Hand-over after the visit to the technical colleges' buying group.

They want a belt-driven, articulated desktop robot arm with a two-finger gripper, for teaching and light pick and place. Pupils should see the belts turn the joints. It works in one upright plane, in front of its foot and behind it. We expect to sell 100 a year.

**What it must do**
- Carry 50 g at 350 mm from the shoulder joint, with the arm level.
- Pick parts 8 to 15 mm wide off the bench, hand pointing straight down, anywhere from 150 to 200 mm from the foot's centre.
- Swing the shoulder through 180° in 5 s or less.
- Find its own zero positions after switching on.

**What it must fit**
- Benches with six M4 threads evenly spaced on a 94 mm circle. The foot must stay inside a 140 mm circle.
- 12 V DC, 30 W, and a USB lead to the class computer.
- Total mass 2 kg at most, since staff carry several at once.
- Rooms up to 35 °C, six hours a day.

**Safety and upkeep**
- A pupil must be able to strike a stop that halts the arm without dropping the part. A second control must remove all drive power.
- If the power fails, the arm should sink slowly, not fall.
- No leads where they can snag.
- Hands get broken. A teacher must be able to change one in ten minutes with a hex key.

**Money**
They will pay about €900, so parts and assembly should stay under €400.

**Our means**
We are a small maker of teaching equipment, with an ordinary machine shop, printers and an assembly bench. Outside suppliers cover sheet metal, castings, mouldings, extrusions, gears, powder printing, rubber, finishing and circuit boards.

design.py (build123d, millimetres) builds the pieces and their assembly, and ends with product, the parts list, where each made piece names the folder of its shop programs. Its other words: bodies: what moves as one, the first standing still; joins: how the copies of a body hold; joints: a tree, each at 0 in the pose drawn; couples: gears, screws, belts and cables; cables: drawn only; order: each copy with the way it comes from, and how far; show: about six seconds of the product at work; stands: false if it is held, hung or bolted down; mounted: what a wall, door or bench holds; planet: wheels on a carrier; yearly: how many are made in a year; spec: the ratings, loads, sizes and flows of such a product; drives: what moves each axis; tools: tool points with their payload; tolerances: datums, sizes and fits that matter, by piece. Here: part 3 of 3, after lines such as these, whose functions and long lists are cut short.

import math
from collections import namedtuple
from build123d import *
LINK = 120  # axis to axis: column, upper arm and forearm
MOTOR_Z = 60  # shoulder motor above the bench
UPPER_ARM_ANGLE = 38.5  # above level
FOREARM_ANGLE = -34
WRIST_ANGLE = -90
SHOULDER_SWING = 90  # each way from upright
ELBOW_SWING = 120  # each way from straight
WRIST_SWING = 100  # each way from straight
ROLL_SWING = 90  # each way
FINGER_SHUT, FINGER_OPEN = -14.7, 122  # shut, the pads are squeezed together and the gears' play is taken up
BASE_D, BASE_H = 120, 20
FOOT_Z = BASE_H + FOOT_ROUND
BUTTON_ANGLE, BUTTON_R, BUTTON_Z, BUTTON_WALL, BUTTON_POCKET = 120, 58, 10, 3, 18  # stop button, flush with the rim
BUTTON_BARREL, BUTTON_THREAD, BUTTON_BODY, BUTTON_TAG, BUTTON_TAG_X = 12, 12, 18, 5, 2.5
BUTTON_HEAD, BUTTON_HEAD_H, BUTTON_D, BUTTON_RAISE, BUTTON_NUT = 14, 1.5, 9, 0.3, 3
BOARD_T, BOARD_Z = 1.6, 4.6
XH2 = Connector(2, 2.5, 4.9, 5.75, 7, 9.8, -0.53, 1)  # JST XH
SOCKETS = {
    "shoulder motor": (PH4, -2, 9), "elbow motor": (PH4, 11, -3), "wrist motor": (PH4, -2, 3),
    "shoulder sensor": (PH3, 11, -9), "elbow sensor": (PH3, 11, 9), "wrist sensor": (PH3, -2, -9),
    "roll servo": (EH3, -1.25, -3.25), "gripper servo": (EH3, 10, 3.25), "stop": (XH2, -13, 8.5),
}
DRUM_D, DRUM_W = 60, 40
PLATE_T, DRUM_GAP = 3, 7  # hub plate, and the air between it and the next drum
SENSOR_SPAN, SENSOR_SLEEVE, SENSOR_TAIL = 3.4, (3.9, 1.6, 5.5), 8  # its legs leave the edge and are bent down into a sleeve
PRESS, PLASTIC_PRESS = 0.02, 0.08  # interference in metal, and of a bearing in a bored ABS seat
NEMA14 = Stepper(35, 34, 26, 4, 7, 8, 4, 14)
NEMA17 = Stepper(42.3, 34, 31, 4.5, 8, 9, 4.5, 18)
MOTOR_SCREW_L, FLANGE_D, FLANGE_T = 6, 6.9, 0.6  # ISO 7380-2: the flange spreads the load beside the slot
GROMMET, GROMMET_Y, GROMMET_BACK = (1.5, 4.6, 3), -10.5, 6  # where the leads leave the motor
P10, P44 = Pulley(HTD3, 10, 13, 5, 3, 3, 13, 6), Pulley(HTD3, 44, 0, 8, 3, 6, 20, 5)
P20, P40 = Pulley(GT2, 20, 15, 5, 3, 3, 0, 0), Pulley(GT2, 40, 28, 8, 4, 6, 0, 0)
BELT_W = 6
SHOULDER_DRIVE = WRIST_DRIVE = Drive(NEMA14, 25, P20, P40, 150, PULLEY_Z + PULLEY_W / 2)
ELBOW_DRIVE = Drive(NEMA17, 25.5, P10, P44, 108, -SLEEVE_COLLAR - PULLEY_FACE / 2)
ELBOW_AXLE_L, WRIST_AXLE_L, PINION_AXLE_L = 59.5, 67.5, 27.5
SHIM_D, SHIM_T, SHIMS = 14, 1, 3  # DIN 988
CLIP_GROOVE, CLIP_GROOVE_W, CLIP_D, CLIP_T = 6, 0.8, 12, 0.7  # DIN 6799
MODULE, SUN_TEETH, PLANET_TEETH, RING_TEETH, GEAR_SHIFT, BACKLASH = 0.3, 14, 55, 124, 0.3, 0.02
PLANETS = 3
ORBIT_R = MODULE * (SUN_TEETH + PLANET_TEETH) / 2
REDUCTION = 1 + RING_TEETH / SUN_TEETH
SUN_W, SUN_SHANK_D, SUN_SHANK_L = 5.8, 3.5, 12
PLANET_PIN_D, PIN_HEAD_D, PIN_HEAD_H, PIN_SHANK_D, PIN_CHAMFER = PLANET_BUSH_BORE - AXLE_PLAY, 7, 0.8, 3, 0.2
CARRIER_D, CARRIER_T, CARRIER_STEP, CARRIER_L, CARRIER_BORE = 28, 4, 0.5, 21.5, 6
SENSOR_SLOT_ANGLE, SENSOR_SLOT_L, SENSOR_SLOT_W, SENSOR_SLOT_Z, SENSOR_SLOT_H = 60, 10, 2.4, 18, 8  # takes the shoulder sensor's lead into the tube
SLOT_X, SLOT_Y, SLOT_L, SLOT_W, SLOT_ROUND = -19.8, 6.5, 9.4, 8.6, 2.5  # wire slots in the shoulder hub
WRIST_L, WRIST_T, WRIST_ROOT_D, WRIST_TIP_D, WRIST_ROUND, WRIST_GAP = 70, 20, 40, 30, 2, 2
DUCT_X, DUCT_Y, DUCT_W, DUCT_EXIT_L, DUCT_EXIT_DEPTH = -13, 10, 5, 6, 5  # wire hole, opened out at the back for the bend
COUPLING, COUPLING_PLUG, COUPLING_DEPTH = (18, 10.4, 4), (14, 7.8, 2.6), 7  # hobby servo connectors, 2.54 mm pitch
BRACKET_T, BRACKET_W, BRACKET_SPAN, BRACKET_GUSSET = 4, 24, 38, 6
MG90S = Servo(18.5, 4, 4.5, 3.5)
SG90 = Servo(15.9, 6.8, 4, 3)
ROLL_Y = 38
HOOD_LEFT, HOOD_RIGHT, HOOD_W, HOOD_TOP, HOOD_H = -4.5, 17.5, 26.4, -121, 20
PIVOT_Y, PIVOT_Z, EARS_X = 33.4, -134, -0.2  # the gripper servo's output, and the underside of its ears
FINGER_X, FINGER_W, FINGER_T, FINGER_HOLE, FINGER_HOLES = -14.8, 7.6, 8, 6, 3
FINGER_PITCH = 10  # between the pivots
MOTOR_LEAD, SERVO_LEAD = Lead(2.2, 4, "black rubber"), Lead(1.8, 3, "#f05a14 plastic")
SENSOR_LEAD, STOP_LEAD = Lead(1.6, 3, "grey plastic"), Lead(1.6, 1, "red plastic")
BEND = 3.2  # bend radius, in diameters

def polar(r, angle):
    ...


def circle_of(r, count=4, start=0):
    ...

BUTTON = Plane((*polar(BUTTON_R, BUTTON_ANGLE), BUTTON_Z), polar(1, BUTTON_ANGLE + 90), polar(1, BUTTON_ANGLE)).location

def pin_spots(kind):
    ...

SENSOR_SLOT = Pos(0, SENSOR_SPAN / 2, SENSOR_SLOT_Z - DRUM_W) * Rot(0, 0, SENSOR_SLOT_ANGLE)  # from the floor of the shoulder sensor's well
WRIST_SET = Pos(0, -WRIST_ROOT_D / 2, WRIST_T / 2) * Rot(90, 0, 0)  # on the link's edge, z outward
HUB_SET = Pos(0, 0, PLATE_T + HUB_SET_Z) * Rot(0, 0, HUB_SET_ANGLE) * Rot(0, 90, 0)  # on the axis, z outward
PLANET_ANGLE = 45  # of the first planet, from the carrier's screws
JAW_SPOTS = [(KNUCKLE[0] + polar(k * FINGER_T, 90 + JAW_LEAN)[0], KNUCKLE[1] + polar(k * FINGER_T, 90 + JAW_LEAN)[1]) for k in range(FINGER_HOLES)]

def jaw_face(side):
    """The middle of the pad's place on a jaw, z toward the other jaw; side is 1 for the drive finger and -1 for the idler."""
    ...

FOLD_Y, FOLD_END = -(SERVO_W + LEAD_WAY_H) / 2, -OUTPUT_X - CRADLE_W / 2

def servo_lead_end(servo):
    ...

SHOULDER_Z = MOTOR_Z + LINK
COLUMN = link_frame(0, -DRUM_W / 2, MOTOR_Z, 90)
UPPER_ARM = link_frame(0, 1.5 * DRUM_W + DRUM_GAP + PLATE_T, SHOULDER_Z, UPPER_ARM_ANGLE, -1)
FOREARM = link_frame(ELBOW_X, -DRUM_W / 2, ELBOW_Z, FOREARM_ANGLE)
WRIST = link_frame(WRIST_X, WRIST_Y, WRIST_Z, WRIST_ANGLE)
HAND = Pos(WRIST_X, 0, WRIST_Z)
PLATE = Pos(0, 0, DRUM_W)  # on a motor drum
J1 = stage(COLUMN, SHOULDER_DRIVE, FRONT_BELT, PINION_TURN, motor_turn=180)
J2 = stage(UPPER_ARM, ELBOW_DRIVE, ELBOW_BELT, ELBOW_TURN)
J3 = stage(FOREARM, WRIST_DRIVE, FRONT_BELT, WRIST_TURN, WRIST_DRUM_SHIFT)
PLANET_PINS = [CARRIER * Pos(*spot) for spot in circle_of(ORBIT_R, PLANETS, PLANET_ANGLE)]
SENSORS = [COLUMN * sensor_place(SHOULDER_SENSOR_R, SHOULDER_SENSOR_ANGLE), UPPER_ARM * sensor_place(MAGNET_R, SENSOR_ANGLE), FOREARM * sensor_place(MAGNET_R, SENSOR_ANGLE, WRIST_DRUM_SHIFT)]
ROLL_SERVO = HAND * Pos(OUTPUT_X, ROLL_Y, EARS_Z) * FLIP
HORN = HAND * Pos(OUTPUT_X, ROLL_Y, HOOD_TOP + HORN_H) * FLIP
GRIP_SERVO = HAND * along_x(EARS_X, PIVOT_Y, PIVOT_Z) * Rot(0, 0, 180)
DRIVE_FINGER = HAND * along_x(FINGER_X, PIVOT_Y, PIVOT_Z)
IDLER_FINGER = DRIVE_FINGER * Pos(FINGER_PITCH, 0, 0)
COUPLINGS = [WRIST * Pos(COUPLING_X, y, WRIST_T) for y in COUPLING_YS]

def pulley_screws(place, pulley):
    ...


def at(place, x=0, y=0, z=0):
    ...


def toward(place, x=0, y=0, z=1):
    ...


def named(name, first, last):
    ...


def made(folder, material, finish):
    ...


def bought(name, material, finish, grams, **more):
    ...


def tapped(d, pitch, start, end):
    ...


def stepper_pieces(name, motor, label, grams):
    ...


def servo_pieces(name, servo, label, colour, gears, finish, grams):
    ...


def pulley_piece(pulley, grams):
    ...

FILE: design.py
def belt_piece(drive, grams):
    pitch = drive.large.profile.pitch
    label = f"timing belt round-tooth {pitch} mm, {BELT_W} wide, endless, {drive.belt_teeth * pitch} long, {drive.belt_teeth} teeth"
    return bought(label, "rubber", "#56688c plastic", grams, flexible=True)


def hinge(name, on, moves, place, axis, *limits):
    return {"name": name, "type": "hinge", "on": on, "moves": moves, "at": at(place), "axis": axis, **({"range": list(limits)} if limits else {})}


def put(copies, way=None, travel=0):
    return {"put": [copies] if isinstance(copies, str) else copies, **({"from": way, "travel": travel} if way else {})}


def group(name, steps, way, travel):
    return [{"group": name, "steps": steps}, put(f"@{name}", way, travel)]


def bearing(kind, k):
    return [f"{kind} bearing outer-{k}", f"{kind} bearing inner-{k}"]


def stepper(name, k):
    return [f"{name}-{k}", f"{name} stator-{k}", f"{name} shaft-{k}"]


def set_screw_steps(place, pulley, names):
    return [put(name, toward(screw_place), 20) for name, screw_place in zip(names, pulley_screws(place, pulley))]


def motor_steps(j, k, motor, belt, pulley, *set_screws):
    """The motor goes in with its pulley fixed. The belt is looped on while the motor is loose and can tilt toward the axle.
    The motor is then pushed back by hand, in the open drum, and its screws are tightened to 0.15 N m: 12 MPa under each flange."""
    inward, outward = toward(j.link), toward(j.link, z=-1)
    return [*group(f"motor {k}", [put(motor), put(pulley, outward, 25), *set_screw_steps(j.small, j.drive.small, set_screws)], inward, 60),
            {"put": [belt], "in_place": "wound"}, put(named("Motor screw", 4 * k - 3, 4 * k), outward, 15), put(PAD_SEATS[motor[0]], inward, 10)]


def drum_steps(j, k):
    return [put(bearing("Wide", k), toward(j.link, z=-1), 15), put(bearing("Flanged", k), toward(j.link), 40)]


def axle_steps(j, pulley, *set_screws):
    return [put(pulley, toward(j.link), 85), *set_screw_steps(j.axle, j.drive.large, set_screws)]


def planet_steps(k):
    return group(f"planet {k}", [put(f"Planet gear-{k}"), put(f"Planet bush-{k}", BACK, 10), put(f"Planet pin-{k}", FRONT, 15)], FRONT, 15)


def reaching(x, z, pitch=WRIST_ANGLE):
    """The moves that bring the wrist's axis to (x, z), elbow up, with the wrist link at pitch."""
    rise = z - SHOULDER_Z
    fold = math.degrees(math.acos(math.hypot(x, rise) / (2 * LINK)))
    shoulder, elbow = math.degrees(math.atan2(rise, x)) + fold - UPPER_ARM_ANGLE, -2 * fold - ELBOW_BEND
    return {"shoulder": round(shoulder, 1), "elbow": round(elbow, 1), "wrist": round(pitch - WRIST_ANGLE - shoulder - elbow, 1)}


def lead(kind, *corners):
    """A cable through corners (body, point), each rounded to the least bend radius."""
    bodies, points = zip(*[(body, Vector(point)) for body, point in corners])
    ways = [(b - a).normalized() for a, b in zip(points, points[1:])]
    through = [[bodies[0], list(points[0]), list(ways[0])]]
    for body, point, before, after in zip(bodies[1:], points[1:], ways, ways[1:]):
        half = math.radians(before.get_angle(after)) / 2
        setback = BEND * kind.d * math.tan(half)
        if half > math.pi / 8:
            middle = [(point + (after - before).normalized() * BEND * kind.d * (1 / math.cos(half) - 1), (before + after).normalized())]
        else:
            middle = []
        through += [[body, list(p), list(way)] for p, way in [(point - before * setback, before), *middle, (point + after * setback, after)]]
    return {**kind._asdict(), "through": through + [[bodies[-1], list(points[-1]), list(ways[-1])]]}


def on(body, place, *points):
    return [(body, at(place, *point)) for point in points]


def coil(body, link, x0, x1, start, end, r=11):
    """A loose turn in a link's tube: the slack for the joint that follows."""
    count = math.ceil(abs(end - start) / 50)
    spots = [polar(r, start + (end - start) * k / count) for k in range(count + 1)]
    return on(body, link, *[(x0 + (x1 - x0) * k / count, y, DRUM_W / 2 + z) for k, (y, z) in enumerate(spots)])


def plug_top(name, along=0):
    kind, x, y = SOCKETS[name]
    return x + along, y + kind.offset, BOARD_Z + BOARD_T + kind.plug_top


def up_the_column(name, turn, window=None):
    """From the plug past the side of the shoulder motor, up the tube in a loose turn and, if it crosses the shoulder, into the window."""
    x, y, z = plug_top(name)
    side, beside, level = math.copysign(1, x), NEMA14.side / 2 + 1.9, NEMA14.side / 2 - 1.9
    riser = [(x, y, z), (x, y, FOOT_Z + abs(x)), (beside * side, y, MOTOR_Z - level), (beside * side, y, MOTOR_Z + level), (8 * side, y, MOTOR_Z + beside + level - 8)]
    return on("base", Location(), *riser) + coil("base", COLUMN, 38, 76, *turn) + (on("base", Location(), (*window[:2], 146), window) if window else [])


def over_the_shoulder(lane, depth, *round_the_cap):
    """Round the bearing cap, through a mouth of the wire guide and behind the elbow motor into the tube."""
    slot, behind = SLOT_X - 1.6, DRUM_W - 1.6
    corners = [(*polar(r, angle), z) for r, angle, z in round_the_cap]
    return on("upper arm", UPPER_ARM, *corners, (slot, lane, depth), (slot, lane, behind), (25 - abs(lane) / 3.5, lane, behind), (30, lane, 27))


def over_the_elbow(start, end, level, x, y, lane):
    """Along the upper arm and through the hub's liner at (x, y), then behind the wrist motor into the forearm's tube."""
    behind = DRUM_W - 1.5
    return (coil("upper arm", UPPER_ARM, 46, 84, start, end) + on("upper arm", UPPER_ARM, (95, 9, level))
            + on("forearm", FOREARM, (x, y, 2 * DRUM_W + PLATE_T + DRUM_GAP - level), (x, y, behind), (20.5, lane, behind), (29, lane, 29)))


def over_the_wrist(start, end, level, lane, socket):
    """Along the forearm, through the wrist link and down its back to a servo's socket."""
    middle = COUPLING[2] / 2
    return (coil("forearm", FOREARM, 48, 86, start, end) + on("wrist", WRIST, *[(x, lane, z) for x, z in ((DUCT_X, level), (DUCT_X, WRIST_T + middle), (2, WRIST_T + middle))])
            + on("wrist", socket, (-4, 0, middle), (0, 0, middle)))


def from_the_plug(socket):
    """Out of a servo's plug and up onto the bracket."""
    end, middle = COUPLING[0] - COUPLING_DEPTH + COUPLING_PLUG[0], COUPLING[2] / 2
    return on("wrist", socket, (end, 0, middle), (end + 3, 0, middle), (end + 10, 0, BRACKET_T + 3.5))


def grommet(motor):
    return motor.side / 2 + GROMMET[0], GROMMET_Y, motor.length - GROMMET_BACK


def back_to_motor(body, j, lane):
    """A turn in the tube, back to the motor's grommet."""
    x, y, z = grommet(j.drive.motor)
    return on(body, j.link, (35, lane, 18), (49, lane, 18), (49, y, 18), (37, y, 18)) + on(body, j.motor, (x + 3.5, y, z), (x, y, z))


def sensor_end(body, place, depth):
    return on(body, place, *[(0, SENSOR_SPAN / 2, -z) for z in (depth, SENSOR_TAIL)])


def to_the_button(along, level):
    """A loop over the board, and on to a tag of the stop button."""
    x, y, z = plug_top("stop", along)
    loop = [(x, y, z), (x, y, 21.2), (x, 1, 21.2), (-16, -11, level), (-3.5, -11, level), (-5.5 + along, 14, level)]
    return on("base", Location(), *loop) + on("base", BUTTON, *[(-2 * along, 0, -depth) for depth in (28, BUTTON_BODY + BUTTON_TAG)])

# Supply: a 12 V 5 A desk adapter feeds the barrel socket, a 3 A fuse and a reverse diode.
#   12 V logic rail, 0.1 A: the Arduino Nano, whose regulator gives 5 V to the drivers' logic, the halt gate and the home sensors.
#     Diode D3 at its inlet keeps the USB port from feeding the drive rail.
#   12 V drive rail, 1.6 A at work and 2.7 A with every drive at its peak, behind the stop button and the soft-start switch Q1: three TMC2209 drivers, two relays and the servo converter.
#   5 V servo rail, 2 A: TSR 2-2450 converter.
# Shoulder motor, 0.53 A rms, 0.75 in ramps: driver A2, socket J2, four-wire lead.   Shoulder home sensor: pin A0, socket J5, three-wire lead.
# Elbow motor, 0.9 A rms, 1.1 in ramps: driver A3, socket J3, four-wire lead.        Elbow home sensor: pin D8, socket J6, three-wire lead.
# Wrist motor, 0.53 A rms, 0.75 in ramps: driver A4, socket J4, four-wire lead.      Wrist home sensor: pin A1, socket J7, three-wire lead.
# Roll servo, 0.8 A stalled: pin A5, socket J8, three-wire lead.                     Gripper servo, 0.7 A stalled: pin D10, socket J9, three-wire lead.
# Pin D7 sets each driver's current over the serial line. Outside the ramps, at rest and moving, it is 1.5 times what the pose asks, and half the working current at least.
# While the roll servo turns, no driver passes its working current, even in ramps; that keeps the arm under 2.5 A.
# The drivers stay enabled, at their last current, while the Nano resets.
# Mushroom stop: a station with one break contact stands on the bench, on a lead to socket J11; like the adapter it is not drawn.
#   Pressed or unplugged, it makes the Nano brake the arm on a ramp of 0.4 s. After 0.45 s a separate timer blocks the step and roll pulses
#   in gate U2: the arm is held, and the gripper keeps its part.
# Stop button, sunk so that it isn't hit by chance: two wires to socket J10. Its own contacts carry the drive rail, ahead of Q1, and so cut all drives.
#   There are no brakes. With the drive rail dead, the 2 A relays K1 and K2 short the shoulder's and the elbow's windings; that slows the arm but doesn't hold it.
# Each loose turn is longer than its joint takes up, and every lead lets the board hang 50 below the base to be plugged.
# Round the shoulder the leads lie in braided sleeves, and silicone fixes them in the wire guide's mouths, so they slide only in the window
# The leads are made up beforehand with their contacts crimped on, and get their housings after threading; each is drawn as one round cable
CABLES = [
    lead(MOTOR_LEAD, *on("base", Location(), plug_top("shoulder motor"), (*plug_top("shoulder motor")[:2], 19),
                        (6, 4, 28), (6, 4, 40), (6, -11, 40), (6, -11, 19.5), (6.3, 9.5, 19.5)), *on("base", J1.motor, (25, *grommet(NEMA14)[1:]), grommet(NEMA14))),
    lead(MOTOR_LEAD, *up_the_column("elbow motor", (-20, 425, 8.5), (3, 11, 159.5)), *over_the_shoulder(4.6, 58.5, (21, 204, 59))[:-1], *back_to_motor("upper arm", J2, 4.6)),
    lead(MOTOR_LEAD, *up_the_column("wrist motor", (165, 425, 12.5), (2, 14.5, 159)), *over_the_shoulder(-4.6, 53.5, (20.5, 214, 56.5)),
         *over_the_elbow(95, 360, 18.5, -16.2, 1.1, 5)[:-1], *back_to_motor("forearm", J3, 5)),
    lead(SENSOR_LEAD, *up_the_column("shoulder sensor", (-50, 330, 8.5)), *on("base", SENSORS[0] * SENSOR_SLOT, (SENSOR_SLOT_L + 2, 0, 2)),
         *sensor_end("base", SENSORS[0], DRUM_W - SENSOR_SLOT_Z - 2)),
    lead(SENSOR_LEAD, *up_the_column("elbow sensor", (45, 485, 8.5), (-2, 11, 156.5)), *over_the_shoulder(8.4, 60, (24, 208, 57.5), (24.5, 179, 59)),
         *coil("upper arm", UPPER_ARM, 46, 84, 30, 310), *on("upper arm", UPPER_ARM, (95, 9, 12.5), (104, 18, 12.5)), *sensor_end("upper arm", SENSORS[1], 27.5)),
    lead(SENSOR_LEAD, *up_the_column("wrist sensor", (230, 475, 12.5), (-4.5, 14.5, 156)), *over_the_shoulder(-8.4, 53),
         *over_the_elbow(150, 410, 24.5, -18.4, 3.1, 7.3), *coil("forearm", FOREARM, 48, 86, 45, 340), *on("forearm", FOREARM, (96, 9, 16), (104, 18, 16)),
         *sensor_end("forearm", SENSORS[2], 26)),
    lead(SERVO_LEAD, *up_the_column("roll servo", (200, 450, 12.5), (-1.5, 14.5, 157.5)), *over_the_shoulder(-6.6, 53),
         *over_the_elbow(125, 385, 21.5, -18.8, -2.9, -7.3), *over_the_wrist(140, 560, -26, 9, COUPLINGS[0])),
    lead(SERVO_LEAD, *up_the_column("gripper servo", (15, 455, 8.5), (0.5, 11, 157.5)), *over_the_shoulder(6.6, 58.5, (22.5, 207, 59.5), (23, 187, 60)),
         *over_the_elbow(60, 335, 15.5, -16.2, -1.1, -5), *over_the_wrist(110, 530, -22, 11, COUPLINGS[1])),
    lead(SERVO_LEAD, *from_the_plug(COUPLINGS[0]), *on("wrist", HAND, (19, 51.5, -90.5), (19, ROLL_Y, -90.5)), *on("wrist", ROLL_SERVO, servo_lead_end(MG90S))),
    lead(SERVO_LEAD, *from_the_plug(COUPLINGS[1]), *on("wrist", HAND, (-11, 51.5, -85)),
         *on("hand", HAND, (6, 58.5, -105), (-14, 58.5, -120), (-14, 58.5, PIVOT_Z + FOLD_Y)),
         *on("hand", GRIP_SERVO, *[(FOLD_END - out, FOLD_Y, servo_lead_end(SG90)[2]) for out in (6.1, 0)])),
    *[lead(STOP_LEAD, *to_the_button(along, level)) for (along, _), level in zip(pin_spots(XH2), (21.2, 19.4))],
]

CREAM, WHITE, GREY = "#f3edb0 plastic", "#f0f0ec plastic", "#a8a8ac plastic"
ALUMINIUM, BAR_STEEL = "aluminium 6061-T6", "free-cutting steel 11SMnPb30"
UP, DOWN, FRONT, BACK, BEHIND = [0, 0, 1], [0, 0, -1], [0, -1, 0], [0, 1, 0], [-1, 0, 0]
ELBOW_BEND, WRIST_BEND = FOREARM_ANGLE - UPPER_ARM_ANGLE, WRIST_ANGLE - FOREARM_ANGLE
FLANGED_608 = "flanged ball bearing F608ZZ, 8 x 22 x 7"
PLANET_NAMES = [f"planet {k + 1}" for k in range(PLANETS)]
INSERTS = {"Base-1": named("Insert M3", 1, 4), "Column-1": named("Insert M3", 5, 8) + named("Insert M4", 1, 4), "Wrist link-1": ["Insert M4-5"],
           "Servo bracket-1": named("Bracket insert", 1, 4)}
PAD_SEATS = {"Small motor-1": ["Cover pad-1"], "Elbow motor-1": named("Heat pad", 1, 2), "Small motor-2": named("Heat pad", 3, 4)}
BENCH_GRIP_Z = 170  # of the wrist's axis, with the fingertips just above the bench
PLUG_JOINS = [(f"{kind} socket-{k}", f"{kind} plug-{k}") for kind, count in (("Motor", 3), ("Signal", 3), ("PWM", 2), ("Stop", 1)) for k in range(1, count + 1)]
SERVO_JOINS = list(zip(named("Servo socket", 1, 2), named("Servo plug", 1, 2)))

product = {
    "name": "Belt-driven desktop robot arm",
    "yearly": 100,
    "pieces": {
        "Base": made("base", "ABS", CREAM),
        "Base cover": made("base_cover", "ABS", CREAM),
        "Column": made("column", "ABS", CREAM),
        "Upper arm": made("upper_arm", "ABS", CREAM),
        "Forearm": made("forearm", "ABS", CREAM),
        "Wrist link": made("wrist_link", "ABS", CREAM),
        "Servo bracket": made("servo_bracket", "PA12", WHITE),
        "Gripper hood": made("gripper_hood", "PA12", WHITE),
        "Gripper cradle": made("gripper_cradle", "PA12", GREY),
        "Drive finger": made("drive_finger", "PA12", WHITE),
        "Idler finger": made("idler_finger", "PA12", WHITE),
        "Jaw pad": made("jaw_pad", "rubber NBR", WHITE),
        "Wire guide": made("wire_guide", "PA12", WHITE),
        "Motor cover": made("motor_cover", ALUMINIUM, "aluminium"),
        "Motor guard": made("motor_guard", "ABS", CREAM),
        "Shoulder hub": made("shoulder_hub", ALUMINIUM, "aluminium"),
        "Elbow hub": made("elbow_hub", ALUMINIUM, "aluminium"),
        "Carrier": made("carrier", ALUMINIUM, "aluminium"),
        "Bearing cap": made("bearing_cap", ALUMINIUM, "aluminium"),
        "Bearing sleeve": made("bearing_sleeve", ALUMINIUM, "aluminium"),
        "Pinion sleeve": made("pinion_sleeve", ALUMINIUM, "aluminium"),
        "Pinion axle": made("pinion_axle", BAR_STEEL, "zinc steel"),
        "Elbow axle": made("elbow_axle", BAR_STEEL, "zinc steel"),
        "Wrist axle": made("wrist_axle", BAR_STEEL, "zinc steel"),
        "Wrist bush": made("wrist_bush", ALUMINIUM, "aluminium"),
        "Sun gear": made("sun_gear", "alloy steel 42CrMo4", "blackened steel"),
        "Planet gear": made("planet_gear", "alloy steel 42CrMo4", "blackened steel"),
        "Planet pin": made("planet_pin", "steel C45", "blackened steel"),
        "Ring gear": made("ring_gear", "steel C45", "blackened steel"),
        "Control board": made("control_board", "FR4", "green plastic"),
        **stepper_pieces("Small motor", NEMA14, "NEMA stepper motor 14, 35 x 34, D shaft 5 x 14, 0.18 N m, 0.8 A", (32.2, 134, 3.8)),
        **stepper_pieces("Elbow motor", NEMA17, "NEMA stepper motor 17, 42 x 34, D shaft 5 x 18, 0.26 N m, 1.3 A", (53.2, 162.6, 4.1)),
        "Heat pad": bought("self-adhesive thermal gap pad 25 x 6 x 4, 3 W/m K", "silicone", "grey rubber", 1.6),
        "Cover pad": bought("self-adhesive thermal gap pad 30 x 30 x 4, 3 W/m K", "silicone", "grey rubber", 9.6),
        **servo_pieces("Roll servo", MG90S, "hobby servo MG90S, 13 g, metal gears, 0.18 N m, 5 V 0.8 A", "black plastic", "brass", "brass", (12.7, 0.7)),
        **servo_pieces("Gripper servo", SG90, "hobby servo SG90, 9 g, plastic gears, 0.15 N m, 5 V 0.7 A", "#1830d8 plastic", "pom", WHITE, (8.7, 0.2)),
        "Horn": bought("round servo horn, 20 across, 21-tooth spline", "aluminium", "aluminium", 2),
        "Finger horn": bought("single-arm servo horn, 11 long, 21-tooth spline", "pom", WHITE, 0.2),
        "Pulley 10T": pulley_piece(P10, 2.7),
        "Pulley 20T": pulley_piece(P20, 2.6),
        "Pulley 40T": pulley_piece(P40, 11),
        "Pulley 44T": pulley_piece(P44, 26),
        "Front belt": belt_piece(WRIST_DRIVE, 2.3),
        "Elbow belt": belt_piece(ELBOW_DRIVE, 4.6),
        "Wide bearing outer": {"bought": "BEARING 6804", "grams": 11.5},
        "Wide bearing inner": {"bought": "BEARING 6804", "grams": 6.5},
        "Flanged bearing outer": bought(FLANGED_608, "bearing steel 100Cr6", "steel", 9.5),
        "Flanged bearing inner": bought(FLANGED_608, "bearing steel 100Cr6", "steel", 3.5),
        "Planet bush": bought("sintered bronze bush 5 x 9 x 5", "sintered bronze SINT-A50, oil-soaked", "bronze, brass-coloured", 1.45),
        "Home sensor": bought("Hall switch A3144, 5 V, flat TO-92, on a three-wire lead", "epoxy", "black plastic", 0.3),
        "Home magnet": {"bought": "MAGNET 3x8"},
        "Stop button": bought("panel push button 12 mm, latching, flush, 3 A at 12 V DC", "stainless steel 304", "stainless steel", 5.8,
                              threads=[{"male": True, "d": BUTTON_BARREL, "pitch": 0.75, "from": [0, 0, 0], "to": [0, 0, -BUTTON_THREAD]}]),
        "Button nut": bought("panel nut M12 x 0.75", "brass", "nickel", 1.1, threads=[tapped(BUTTON_BARREL, 0.75, (0, 0, 0), (0, 0, BUTTON_NUT))]),
        "Motor socket": bought("board socket JST B4B-PH-K, 4 poles, 2 A", "pa6", WHITE, 0.2),
        "Motor plug": bought("crimp plug JST PHR-4, 4 poles, 2 A", "pa6", WHITE, 0.2),
        "Signal socket": bought("board socket JST B3B-PH-K, 3 poles, 2 A", "pa6", WHITE, 0.2),
        "Signal plug": bought("crimp plug JST PHR-3, 3 poles, 2 A", "pa6", WHITE, 0.2),
        "PWM socket": bought("board socket JST B3B-EH-A, 3 poles, 3 A", "pa6", WHITE, 0.2),
        "PWM plug": bought("crimp plug JST EHR-3, 3 poles, 3 A", "pa6", WHITE, 0.2),
        "Stop socket": bought("board socket JST B2B-XH-A, 2 poles, 3 A", "pa6", WHITE, 0.3),
        "Stop plug": bought("crimp plug JST XHP-2, 2 poles, 3 A", "pa6", WHITE, 0.3),
        "Servo socket": bought("servo extension socket, 3 poles, keyed, 3 A, with adhesive tape", "pa6", "black plastic", 0.8),
        "Servo plug": bought("servo plug, 3 poles, keyed, 3 A", "pa6", "black plastic", 0.4),
        "Wire liner": bought("plastic plain bush 10 x 12 x 8", "pa6", "black plastic", 0.3),
        "Shim": bought("shim ring 8 x 14 x 1, steel, DIN 988", "steel", "steel", 0.8),
        "Motor screw": bought(f"flanged button head screw M3 x {MOTOR_SCREW_L}, ISO 7380-2", "steel", "zinc steel", 0.6,
                              threads=[{"male": True, "d": 3, "pitch": 0.5, "from": [0, 0, 0], "to": [0, 0, -MOTOR_SCREW_L]}]),
        **{name: {"bought": size, "finish": "zinc steel"} for name, size in {"Drum screw": "ISO4762 M3x40", "Screw M3x16": "ISO4762 M3x16"}.items()},
        **{name: {"bought": size} for name, size in {
            "Insert M3": "INSERT M3x5", "Insert M4": "INSERT M4x6", "Bracket insert": "INSERT M3x4", "Screw M3x8": "ISO7380 M3x8", "Foot screw": "ISO4762 M4x10",
            "Cap screw": "ISO7380 M3x16", "Hub screw": "ISO10642 M3x12", "Axle screw": "ISO10642 M5x10", "Pulley screw M3x3": "ISO4026 M3x3", "Pulley screw M3x6": "ISO4026 M3x6", "Pulley screw M4x6": "ISO4026 M4x6",
            "Hub set screw": "ISO4026 M3x8", "Wrist set screw": "ISO4026 M4x16", "Axle clip": "DIN6799 6", "Stop pin": "ISO2338 3x16", "Shoulder stop pin": "ISO2338 4x6",
            "Horn screw": "ISO7045 M2x6", "Finger screw": "ISO7045 M2x8", "Tapping screw 2x8": "TAPPING 2x8", "Tapping screw 2x12": "TAPPING 2x12",
            "Tapping screw 2x14": "TAPPING 2x14", "Idler washer": "ISO7089 M2.5"}.items()},
    },
    "bodies": {
        "base": ["Base-1"],
        "shoulder rotor": ["Small motor shaft-1", "Pulley 20T-1", "Pulley screw M3x3-1"],
        "pinion": ["Pinion axle-1", "Sun gear-1", "Pulley 40T-1", "Pulley screw M4x6-1", "Pinion sleeve-1", "Axle clip-1", "Wide bearing inner-1", "Flanged bearing inner-1"],
        "upper arm": ["Upper arm-1", "Shoulder hub-1", "Carrier-1", *named("Planet pin", 1, PLANETS), *named("Hub screw", 1, 4), *named("Wide bearing inner", 4, 5),
                      "Elbow motor-1", "Elbow motor stator-1", *named("Heat pad", 1, 2), *named("Motor screw", 5, 8), *named("Drum screw", 5, 8), "Elbow belt-1", "Wide bearing outer-2",
                      "Flanged bearing outer-2", "Shoulder stop pin-1", "Wire guide-1", "Stop pin-1", "Home magnet-1", "Home sensor-2"],
        **{name: [f"Planet gear-{k + 1}", f"Planet bush-{k + 1}"] for k, name in enumerate(PLANET_NAMES)},
        "elbow rotor": ["Elbow motor shaft-1", "Pulley 10T-1", *named("Pulley screw M3x3", 2, 3)],
        "forearm": ["Forearm-1", "Elbow hub-1", "Wire liner-1", "Elbow axle-1", "Pulley 44T-1", *named("Pulley screw M3x6", 1, 2), "Bearing sleeve-1", "Wide bearing inner-2",
                    "Flanged bearing inner-2", "Axle screw-1", "Hub set screw-1", "Small motor-2", "Small motor stator-2", *named("Heat pad", 3, 4), *named("Motor screw", 9, 12),
                    *named("Drum screw", 9, 12), "Front belt-2", "Wide bearing outer-3", "Flanged bearing outer-3", "Stop pin-2", "Home magnet-2", "Home sensor-3"],
        "wrist rotor": ["Small motor shaft-2", "Pulley 20T-2", "Pulley screw M3x3-4"],
        "wrist": ["Wrist link-1", "Wrist bush-1", "Wrist axle-1", "Pulley 40T-2", "Pulley screw M4x6-2", *named("Shim", 1, SHIMS), "Bearing sleeve-2", "Wide bearing inner-3",
                  "Flanged bearing inner-3", "Axle screw-2", "Insert M4-5", "Wrist set screw-1", "Home magnet-3", "Servo bracket-1", *named("Bracket insert", 1, 4),
                  *named("Screw M3x16", 1, 4), "Roll servo-1", "Roll servo lead-1", *named("Tapping screw 2x14", 1, 2), *named("Servo socket", 1, 2), *named("Servo plug", 1, 2)],
        "hand": ["Gripper hood-1", "Roll servo output-1", "Horn-1", "Horn screw-1", *named("Tapping screw 2x8", 1, 5), "Gripper cradle-1", "Gripper servo-1",
                 "Gripper servo lead-1", *named("Tapping screw 2x12", 1, 2), "Idler washer-1"],
        "drive finger": ["Drive finger-1", "Finger horn-1", "Gripper servo output-1", "Finger screw-1", "Jaw pad-1"],
        "idler finger": ["Idler finger-1", "Jaw pad-2"],
    },
    "joins": [  # set, hub and axle screws also get medium thread locker, which no join names
        *[[f"Wide bearing outer-{k + 1}", seat, "press"] for k, seat in enumerate(["Column-1", "Upper arm-1", "Forearm-1", "Bearing cap-1", "Bearing cap-1"])],
        *[[f"Flanged bearing outer-{k + 1}", seat, "press"] for k, seat in enumerate(["Column-1", "Upper arm-1", "Forearm-1"])],
        *[[f"Home sensor-{k + 1}", seat, "glue"] for k, seat in enumerate(["Column-1", "Upper arm-1", "Forearm-1"])],
        ["Shoulder stop pin-1", "Shoulder hub-1", "press"],
        ["Stop pin-1", "Upper arm-1", "glue"],
        ["Stop pin-2", "Forearm-1", "glue"],
        *[[pad, motor, "glue"] for motor, pads in PAD_SEATS.items() for pad in pads],
        *[[f"Home magnet-{k + 1}", seat, "glue"] for k, seat in enumerate(["Shoulder hub-1", "Elbow hub-1", "Wrist link-1"])],
        *[[pin, "Carrier-1", "press"] for pin in named("Planet pin", 1, PLANETS)],
        *[[f"Planet bush-{k}", f"Planet gear-{k}", "press"] for k in range(1, PLANETS + 1)],
        ["Sun gear-1", "Pinion axle-1", "press"],
        ["Wire guide-1", "Shoulder hub-1", "glue"],
        ["Jaw pad-1", "Drive finger-1", "glue"],
        ["Jaw pad-2", "Idler finger-1", "glue"],
        *[[socket, "Wrist link-1", "glue"] for socket in named("Servo socket", 1, 2)],
        ["Wrist bush-1", "Wrist link-1", "press"],
        ["Wire liner-1", "Elbow hub-1", "press"],
        *[[insert, seat, "press"] for seat, inserts in INSERTS.items() for insert in inserts],  # knurled and melted in
        *[[socket, "Control board-1", "solder"] for socket, _ in PLUG_JOINS],
        *[[plug, socket, "press"] for socket, plug in PLUG_JOINS + SERVO_JOINS],  # held by the contacts and a friction lock, and pulled by hand
    ],
    "joints": [
        hinge("shoulder", "base", "upper arm", J1.drum, FRONT, 90 - SHOULDER_SWING - UPPER_ARM_ANGLE, 90 + SHOULDER_SWING - UPPER_ARM_ANGLE),
        hinge("elbow", "upper arm", "forearm", J2.drum, FRONT, -ELBOW_SWING - ELBOW_BEND, ELBOW_SWING - ELBOW_BEND),
        hinge("wrist", "forearm", "wrist", J3.drum, FRONT, -WRIST_SWING - WRIST_BEND, WRIST_SWING - WRIST_BEND),
        hinge("roll", "wrist", "hand", HORN, UP, -ROLL_SWING, ROLL_SWING),
        hinge("grip", "hand", "drive finger", DRIVE_FINGER, BEHIND, FINGER_SHUT, FINGER_OPEN),
        hinge("idler", "hand", "idler finger", IDLER_FINGER, BEHIND, -FINGER_OPEN, -FINGER_SHUT),
        hinge("pinion", "base", "pinion", J1.drum, FRONT),
        *[hinge(name, "upper arm", name, pin, FRONT) for name, pin in zip(PLANET_NAMES, PLANET_PINS)],
        hinge("shoulder rotor", "base", "shoulder rotor", J1.rotor, FRONT),
        hinge("elbow rotor", "upper arm", "elbow rotor", J2.rotor, FRONT),
        hinge("wrist rotor", "forearm", "wrist rotor", J3.rotor, FRONT),
    ],
    "tolerances": {  # these press fits alone drive the sun and hold the planets' pins
        "Sun gear": {"features": [{"at": [(SUN_SHANK_D + PRESS) / 2, 0, -SUN_SHANK_L / 2], "size": "js6", "ra": 0.8}]},
        "Pinion axle": {"features": [{"at": [0, 0, PINION_AXLE_L - SUN_SHANK_L / 2], "size": "H6", "ra": 0.8}]},
        "Planet pin": {"features": [{"at": [(PIN_SHANK_D + PRESS) / 2, 0, CARRIER_T / 2], "size": "js6", "ra": 0.8}]},
        "Carrier": {"features": [{"at": [*spot, CARRIER_T / 2], "size": "H6", "ra": 0.8} for spot in circle_of(ORBIT_R, PLANETS, PLANET_ANGLE)]},
    },
    "couples": [
        *[{"follows": name, "drive": "shoulder", "ratio": -RING_TEETH / PLANET_TEETH, "between": [f"Planet gear-{k + 1}", "Ring gear-1"], "planet": True}
          for k, name in enumerate(PLANET_NAMES)],
        {"follows": "pinion", "drive": "shoulder", "ratio": REDUCTION, "between": ["Sun gear-1", "Planet gear-1"], "planet": True},
        {"follows": "shoulder rotor", "drive": "pinion", "between": ["Pulley 20T-1", "Pulley 40T-1"], "belt": "Front belt-1"},
        {"follows": "elbow rotor", "drive": "elbow", "between": ["Pulley 10T-1", "Pulley 44T-1"], "belt": "Elbow belt-1"},
        {"follows": "wrist rotor", "drive": "wrist", "between": ["Pulley 20T-2", "Pulley 40T-2"], "belt": "Front belt-2"},
        {"follows": "idler", "drive": "grip", "ratio": -1, "between": ["Idler finger-1", "Drive finger-1"]},
    ],
    # Steppers: catalogue holding torque x rms current / catalogue current x gearing x its efficiency x 0.85 for pull-out.
    #   Shoulder, 19.7:1 at 0.91: rated at 0.53 A, peak at 0.75 A. The level arm with its load asks 1.35 N m; it holds 2.1 at 0.53 A.
    #   Elbow, 4.4:1 at 0.96: rated at 0.9 A, peak at 1.1 A. It is asked 0.5 N m and holds 0.76.
    #   Its HTD belt pulls 24 N at that load and 38 at the peak; of the 67 N that it bears all day, four teeth in mesh pass 40.
    #   Wrist, 2:1 at 0.96: rated at 0.53 A, peak at 0.75 A. It is asked 0.15 N m and holds 0.23.
    # Servos: peak is the stall torque, rated a third of it. At that each pad presses 0.85 N, and the two hold 1.2 N at a friction of 0.7.
    "drives": [
        {"joint": "shoulder", "by": ["Small motor-1", "Small motor shaft-1"], "rated": 1.8, "peak": 2.55, "speed": 45},
        {"joint": "elbow", "by": ["Elbow motor-1", "Elbow motor shaft-1"], "rated": 0.64, "peak": 0.79, "speed": 60},
        {"joint": "wrist", "by": ["Small motor-2", "Small motor shaft-2"], "rated": 0.19, "peak": 0.27, "speed": 90},
        {"joint": "roll", "by": ["Roll servo-1", "Roll servo output-1"], "rated": 0.06, "peak": 0.18, "speed": 400},
        {"joint": "grip", "by": ["Gripper servo-1", "Gripper servo output-1"], "rated": 0.05, "peak": 0.15, "speed": 400},
    ],
    "tools": [{"on": "Gripper cradle-1", "at": at(DRIVE_FINGER, FINGER_PITCH / 2, JAW_SPOTS[-1][1], FINGER_W / 2), "payload_kg": 0.05}],
    "cables": CABLES,
    "order": [
        put("Base-1"),
        put(named("Insert M3", 1, 4), DOWN, 20),
        put("Stop button-1", toward(BUTTON), 30),
        {"put": ["Button nut-1"], "path": [toward(BUTTON, z=BUTTON_WALL - BUTTON_BODY - BUTTON_TAG - 1), [0, 0, -BASE_H]]},
        *group("column", [
            put("Column-1"),
            put(named("Insert M4", 1, 4), DOWN, 15),
            put(named("Insert M3", 5, 8), BACK, 35),
            *drum_steps(J1, 1),
            *group("pinion", [put("Pinion axle-1"), put("Sun gear-1", BACK, 20), *axle_steps(J1, "Pulley 40T-1", "Pulley screw M4x6-1"),
                              put("Pinion sleeve-1", BACK, 40)], FRONT, 40),
            {"put": ["Axle clip-1"], "path": [toward(J1.drum, x=-CLIP_D + 1.5, z=0), [0, DRUM_W, 0]]},
            *motor_steps(J1, 1, stepper("Small motor", 1), "Front belt-1", "Pulley 20T-1", "Pulley screw M3x3-1"),
            put("Motor cover-1", BACK, 10),
            put(named("Drum screw", 1, 4), FRONT, 50),
            put("Motor guard-1", BACK, 15),
            put(named("Screw M3x8", 5, 8), BACK, 15),
            put("Ring gear-1", BACK, 30),
            *group("reducer", [
                put("Bearing cap-1"),
                put(bearing("Wide", 4), FRONT, 20),
                put(bearing("Wide", 5), BACK, 15),
                *group("carrier", [put("Carrier-1"), *[step for k in range(1, PLANETS + 1) for step in planet_steps(k)]], FRONT, 30),
            ], BACK, 35),
            put(named("Cap screw", 1, 4), BACK, 40),
            put("Home sensor-1", BACK, 15),
            *group("shoulder hub", [put("Shoulder hub-1"), put(["Shoulder stop pin-1", "Home magnet-1"], FRONT, 20), put("Wire guide-1", FRONT, 15)], BACK, 20),
            put(named("Hub screw", 1, 4), BACK, 20),
        ], UP, 15),
        put(named("Foot screw", 1, 4), DOWN, 40),
        *group("upper arm", [
            put("Upper arm-1"),
            *drum_steps(J2, 2),
            put(["Stop pin-1", "Home sensor-2"], FRONT, 20),
            *group("elbow axle", [put("Elbow axle-1"), *axle_steps(J2, "Pulley 44T-1", *named("Pulley screw M3x6", 1, 2)), put("Bearing sleeve-1", FRONT, 70)], BACK, 80),
            *group("elbow hub", [put("Elbow hub-1"), put(["Home magnet-2", "Wire liner-1"], BACK, 15)], FRONT, 25),
            put("Axle screw-1", FRONT, 15),
            put("Hub set screw-1", toward(FOREARM * PLATE * HUB_SET), 35),
            *motor_steps(J2, 2, stepper("Elbow motor", 1), "Elbow belt-1", "Pulley 10T-1", *named("Pulley screw M3x3", 2, 3)),
        ], BACK, 15),
        put(named("Drum screw", 5, 8), BACK, 50),
        *group("forearm", [
            put("Forearm-1"),
            *drum_steps(J3, 3),
            put(["Stop pin-2", "Home sensor-3"], BACK, 20),
            *group("wrist axle", [put("Wrist axle-1"), *axle_steps(J3, "Pulley 40T-2", "Pulley screw M4x6-2"), *[put(shim, BACK, 75) for shim in named("Shim", 1, SHIMS)],
                                  put("Bearing sleeve-2", BACK, 75)], FRONT, 85),
            *group("wrist link", [put("Wrist link-1"), put("Insert M4-5", toward(WRIST * WRIST_SET), 15), put(["Wrist bush-1", "Home magnet-3"], FRONT, 20)], BACK, 30),
            put("Axle screw-2", BACK, 20),
            put("Wrist set screw-1", toward(WRIST * WRIST_SET), 25),
            *motor_steps(J3, 3, stepper("Small motor", 2), "Front belt-2", "Pulley 20T-2", "Pulley screw M3x3-4"),
        ], FRONT, 20),
        put(named("Drum screw", 9, 12), FRONT, 50),
        put(named("Servo socket", 1, 2), BACK, 10),
        *group("hand", [
            put("Servo bracket-1"),
            put(named("Bracket insert", 1, 4), BACK, 10),
            put(["Roll servo-1", "Roll servo lead-1", "Roll servo output-1"], FRONT, 25),
            put(named("Tapping screw 2x14", 1, 2), DOWN, 20),
            *group("hood", [put("Gripper hood-1"), put("Horn-1", UP, 10), put(named("Tapping screw 2x8", 1, 4), UP, 15)], DOWN, 15),
            put("Horn screw-1", DOWN, 35),
            *group("cradle", [
                put("Gripper cradle-1"),
                {"put": ["Gripper servo-1", "Gripper servo lead-1", "Gripper servo output-1"], "path": [[SG90.boss + 1.4, 0, 0], [0, 0, HOOD_H]]},
            ], DOWN, 25),
            put(named("Tapping screw 2x12", 1, 2), BEHIND, 25),
            put("Finger horn-1", BEHIND, 10),
            *group("drive finger", [put("Drive finger-1"), put("Jaw pad-1", toward(DRIVE_FINGER * jaw_face(1)), 5)], BEHIND, 15),
            put("Finger screw-1", BEHIND, 20),
            *group("idler finger", [put("Idler finger-1"), put("Jaw pad-2", toward(IDLER_FINGER * jaw_face(-1)), 5)], BEHIND, 15),
            put("Idler washer-1", BEHIND, 10),
            put("Tapping screw 2x8-5", BEHIND, 15),
        ], BACK, 40),
        put(named("Screw M3x16", 1, 4), FRONT, 30),
        put(named("Servo plug", 1, 2), toward(WRIST, x=1, z=0), COUPLING_DEPTH + 1),
        *group("board", [put("Control board-1"), put([socket for socket, _ in PLUG_JOINS], UP, 10), put([plug for _, plug in PLUG_JOINS], UP, 15)], DOWN, 25),
        put("Base cover-1", DOWN, 10),
        put(named("Screw M3x8", 1, 4), DOWN, 15),
    ],
    "show": [
        {"move": {"grip": 45}, "seconds": 0.3},
        {"move": reaching(160, BENCH_GRIP_Z), "seconds": 0.8},
        {"move": {"grip": -5}, "seconds": 0.3},
        {"move": {**reaching(150, 290, -30), "roll": 90}, "seconds": 1.2},
        {"move": {**reaching(228, BENCH_GRIP_Z), "roll": -90}, "seconds": 2.1},
        {"move": {"grip": 45}, "seconds": 0.3},
        {"move": {"shoulder": 0, "elbow": 0, "wrist": 0, "roll": 0, "grip": 0}, "seconds": 1},
    ],
    "stands": False,
    "mounted": ["Base-1"],
    "spec": {"grams": 1600, "volts": 12, "watts": 30, "mates": [["Base-1", "PCD 94"]]},
}
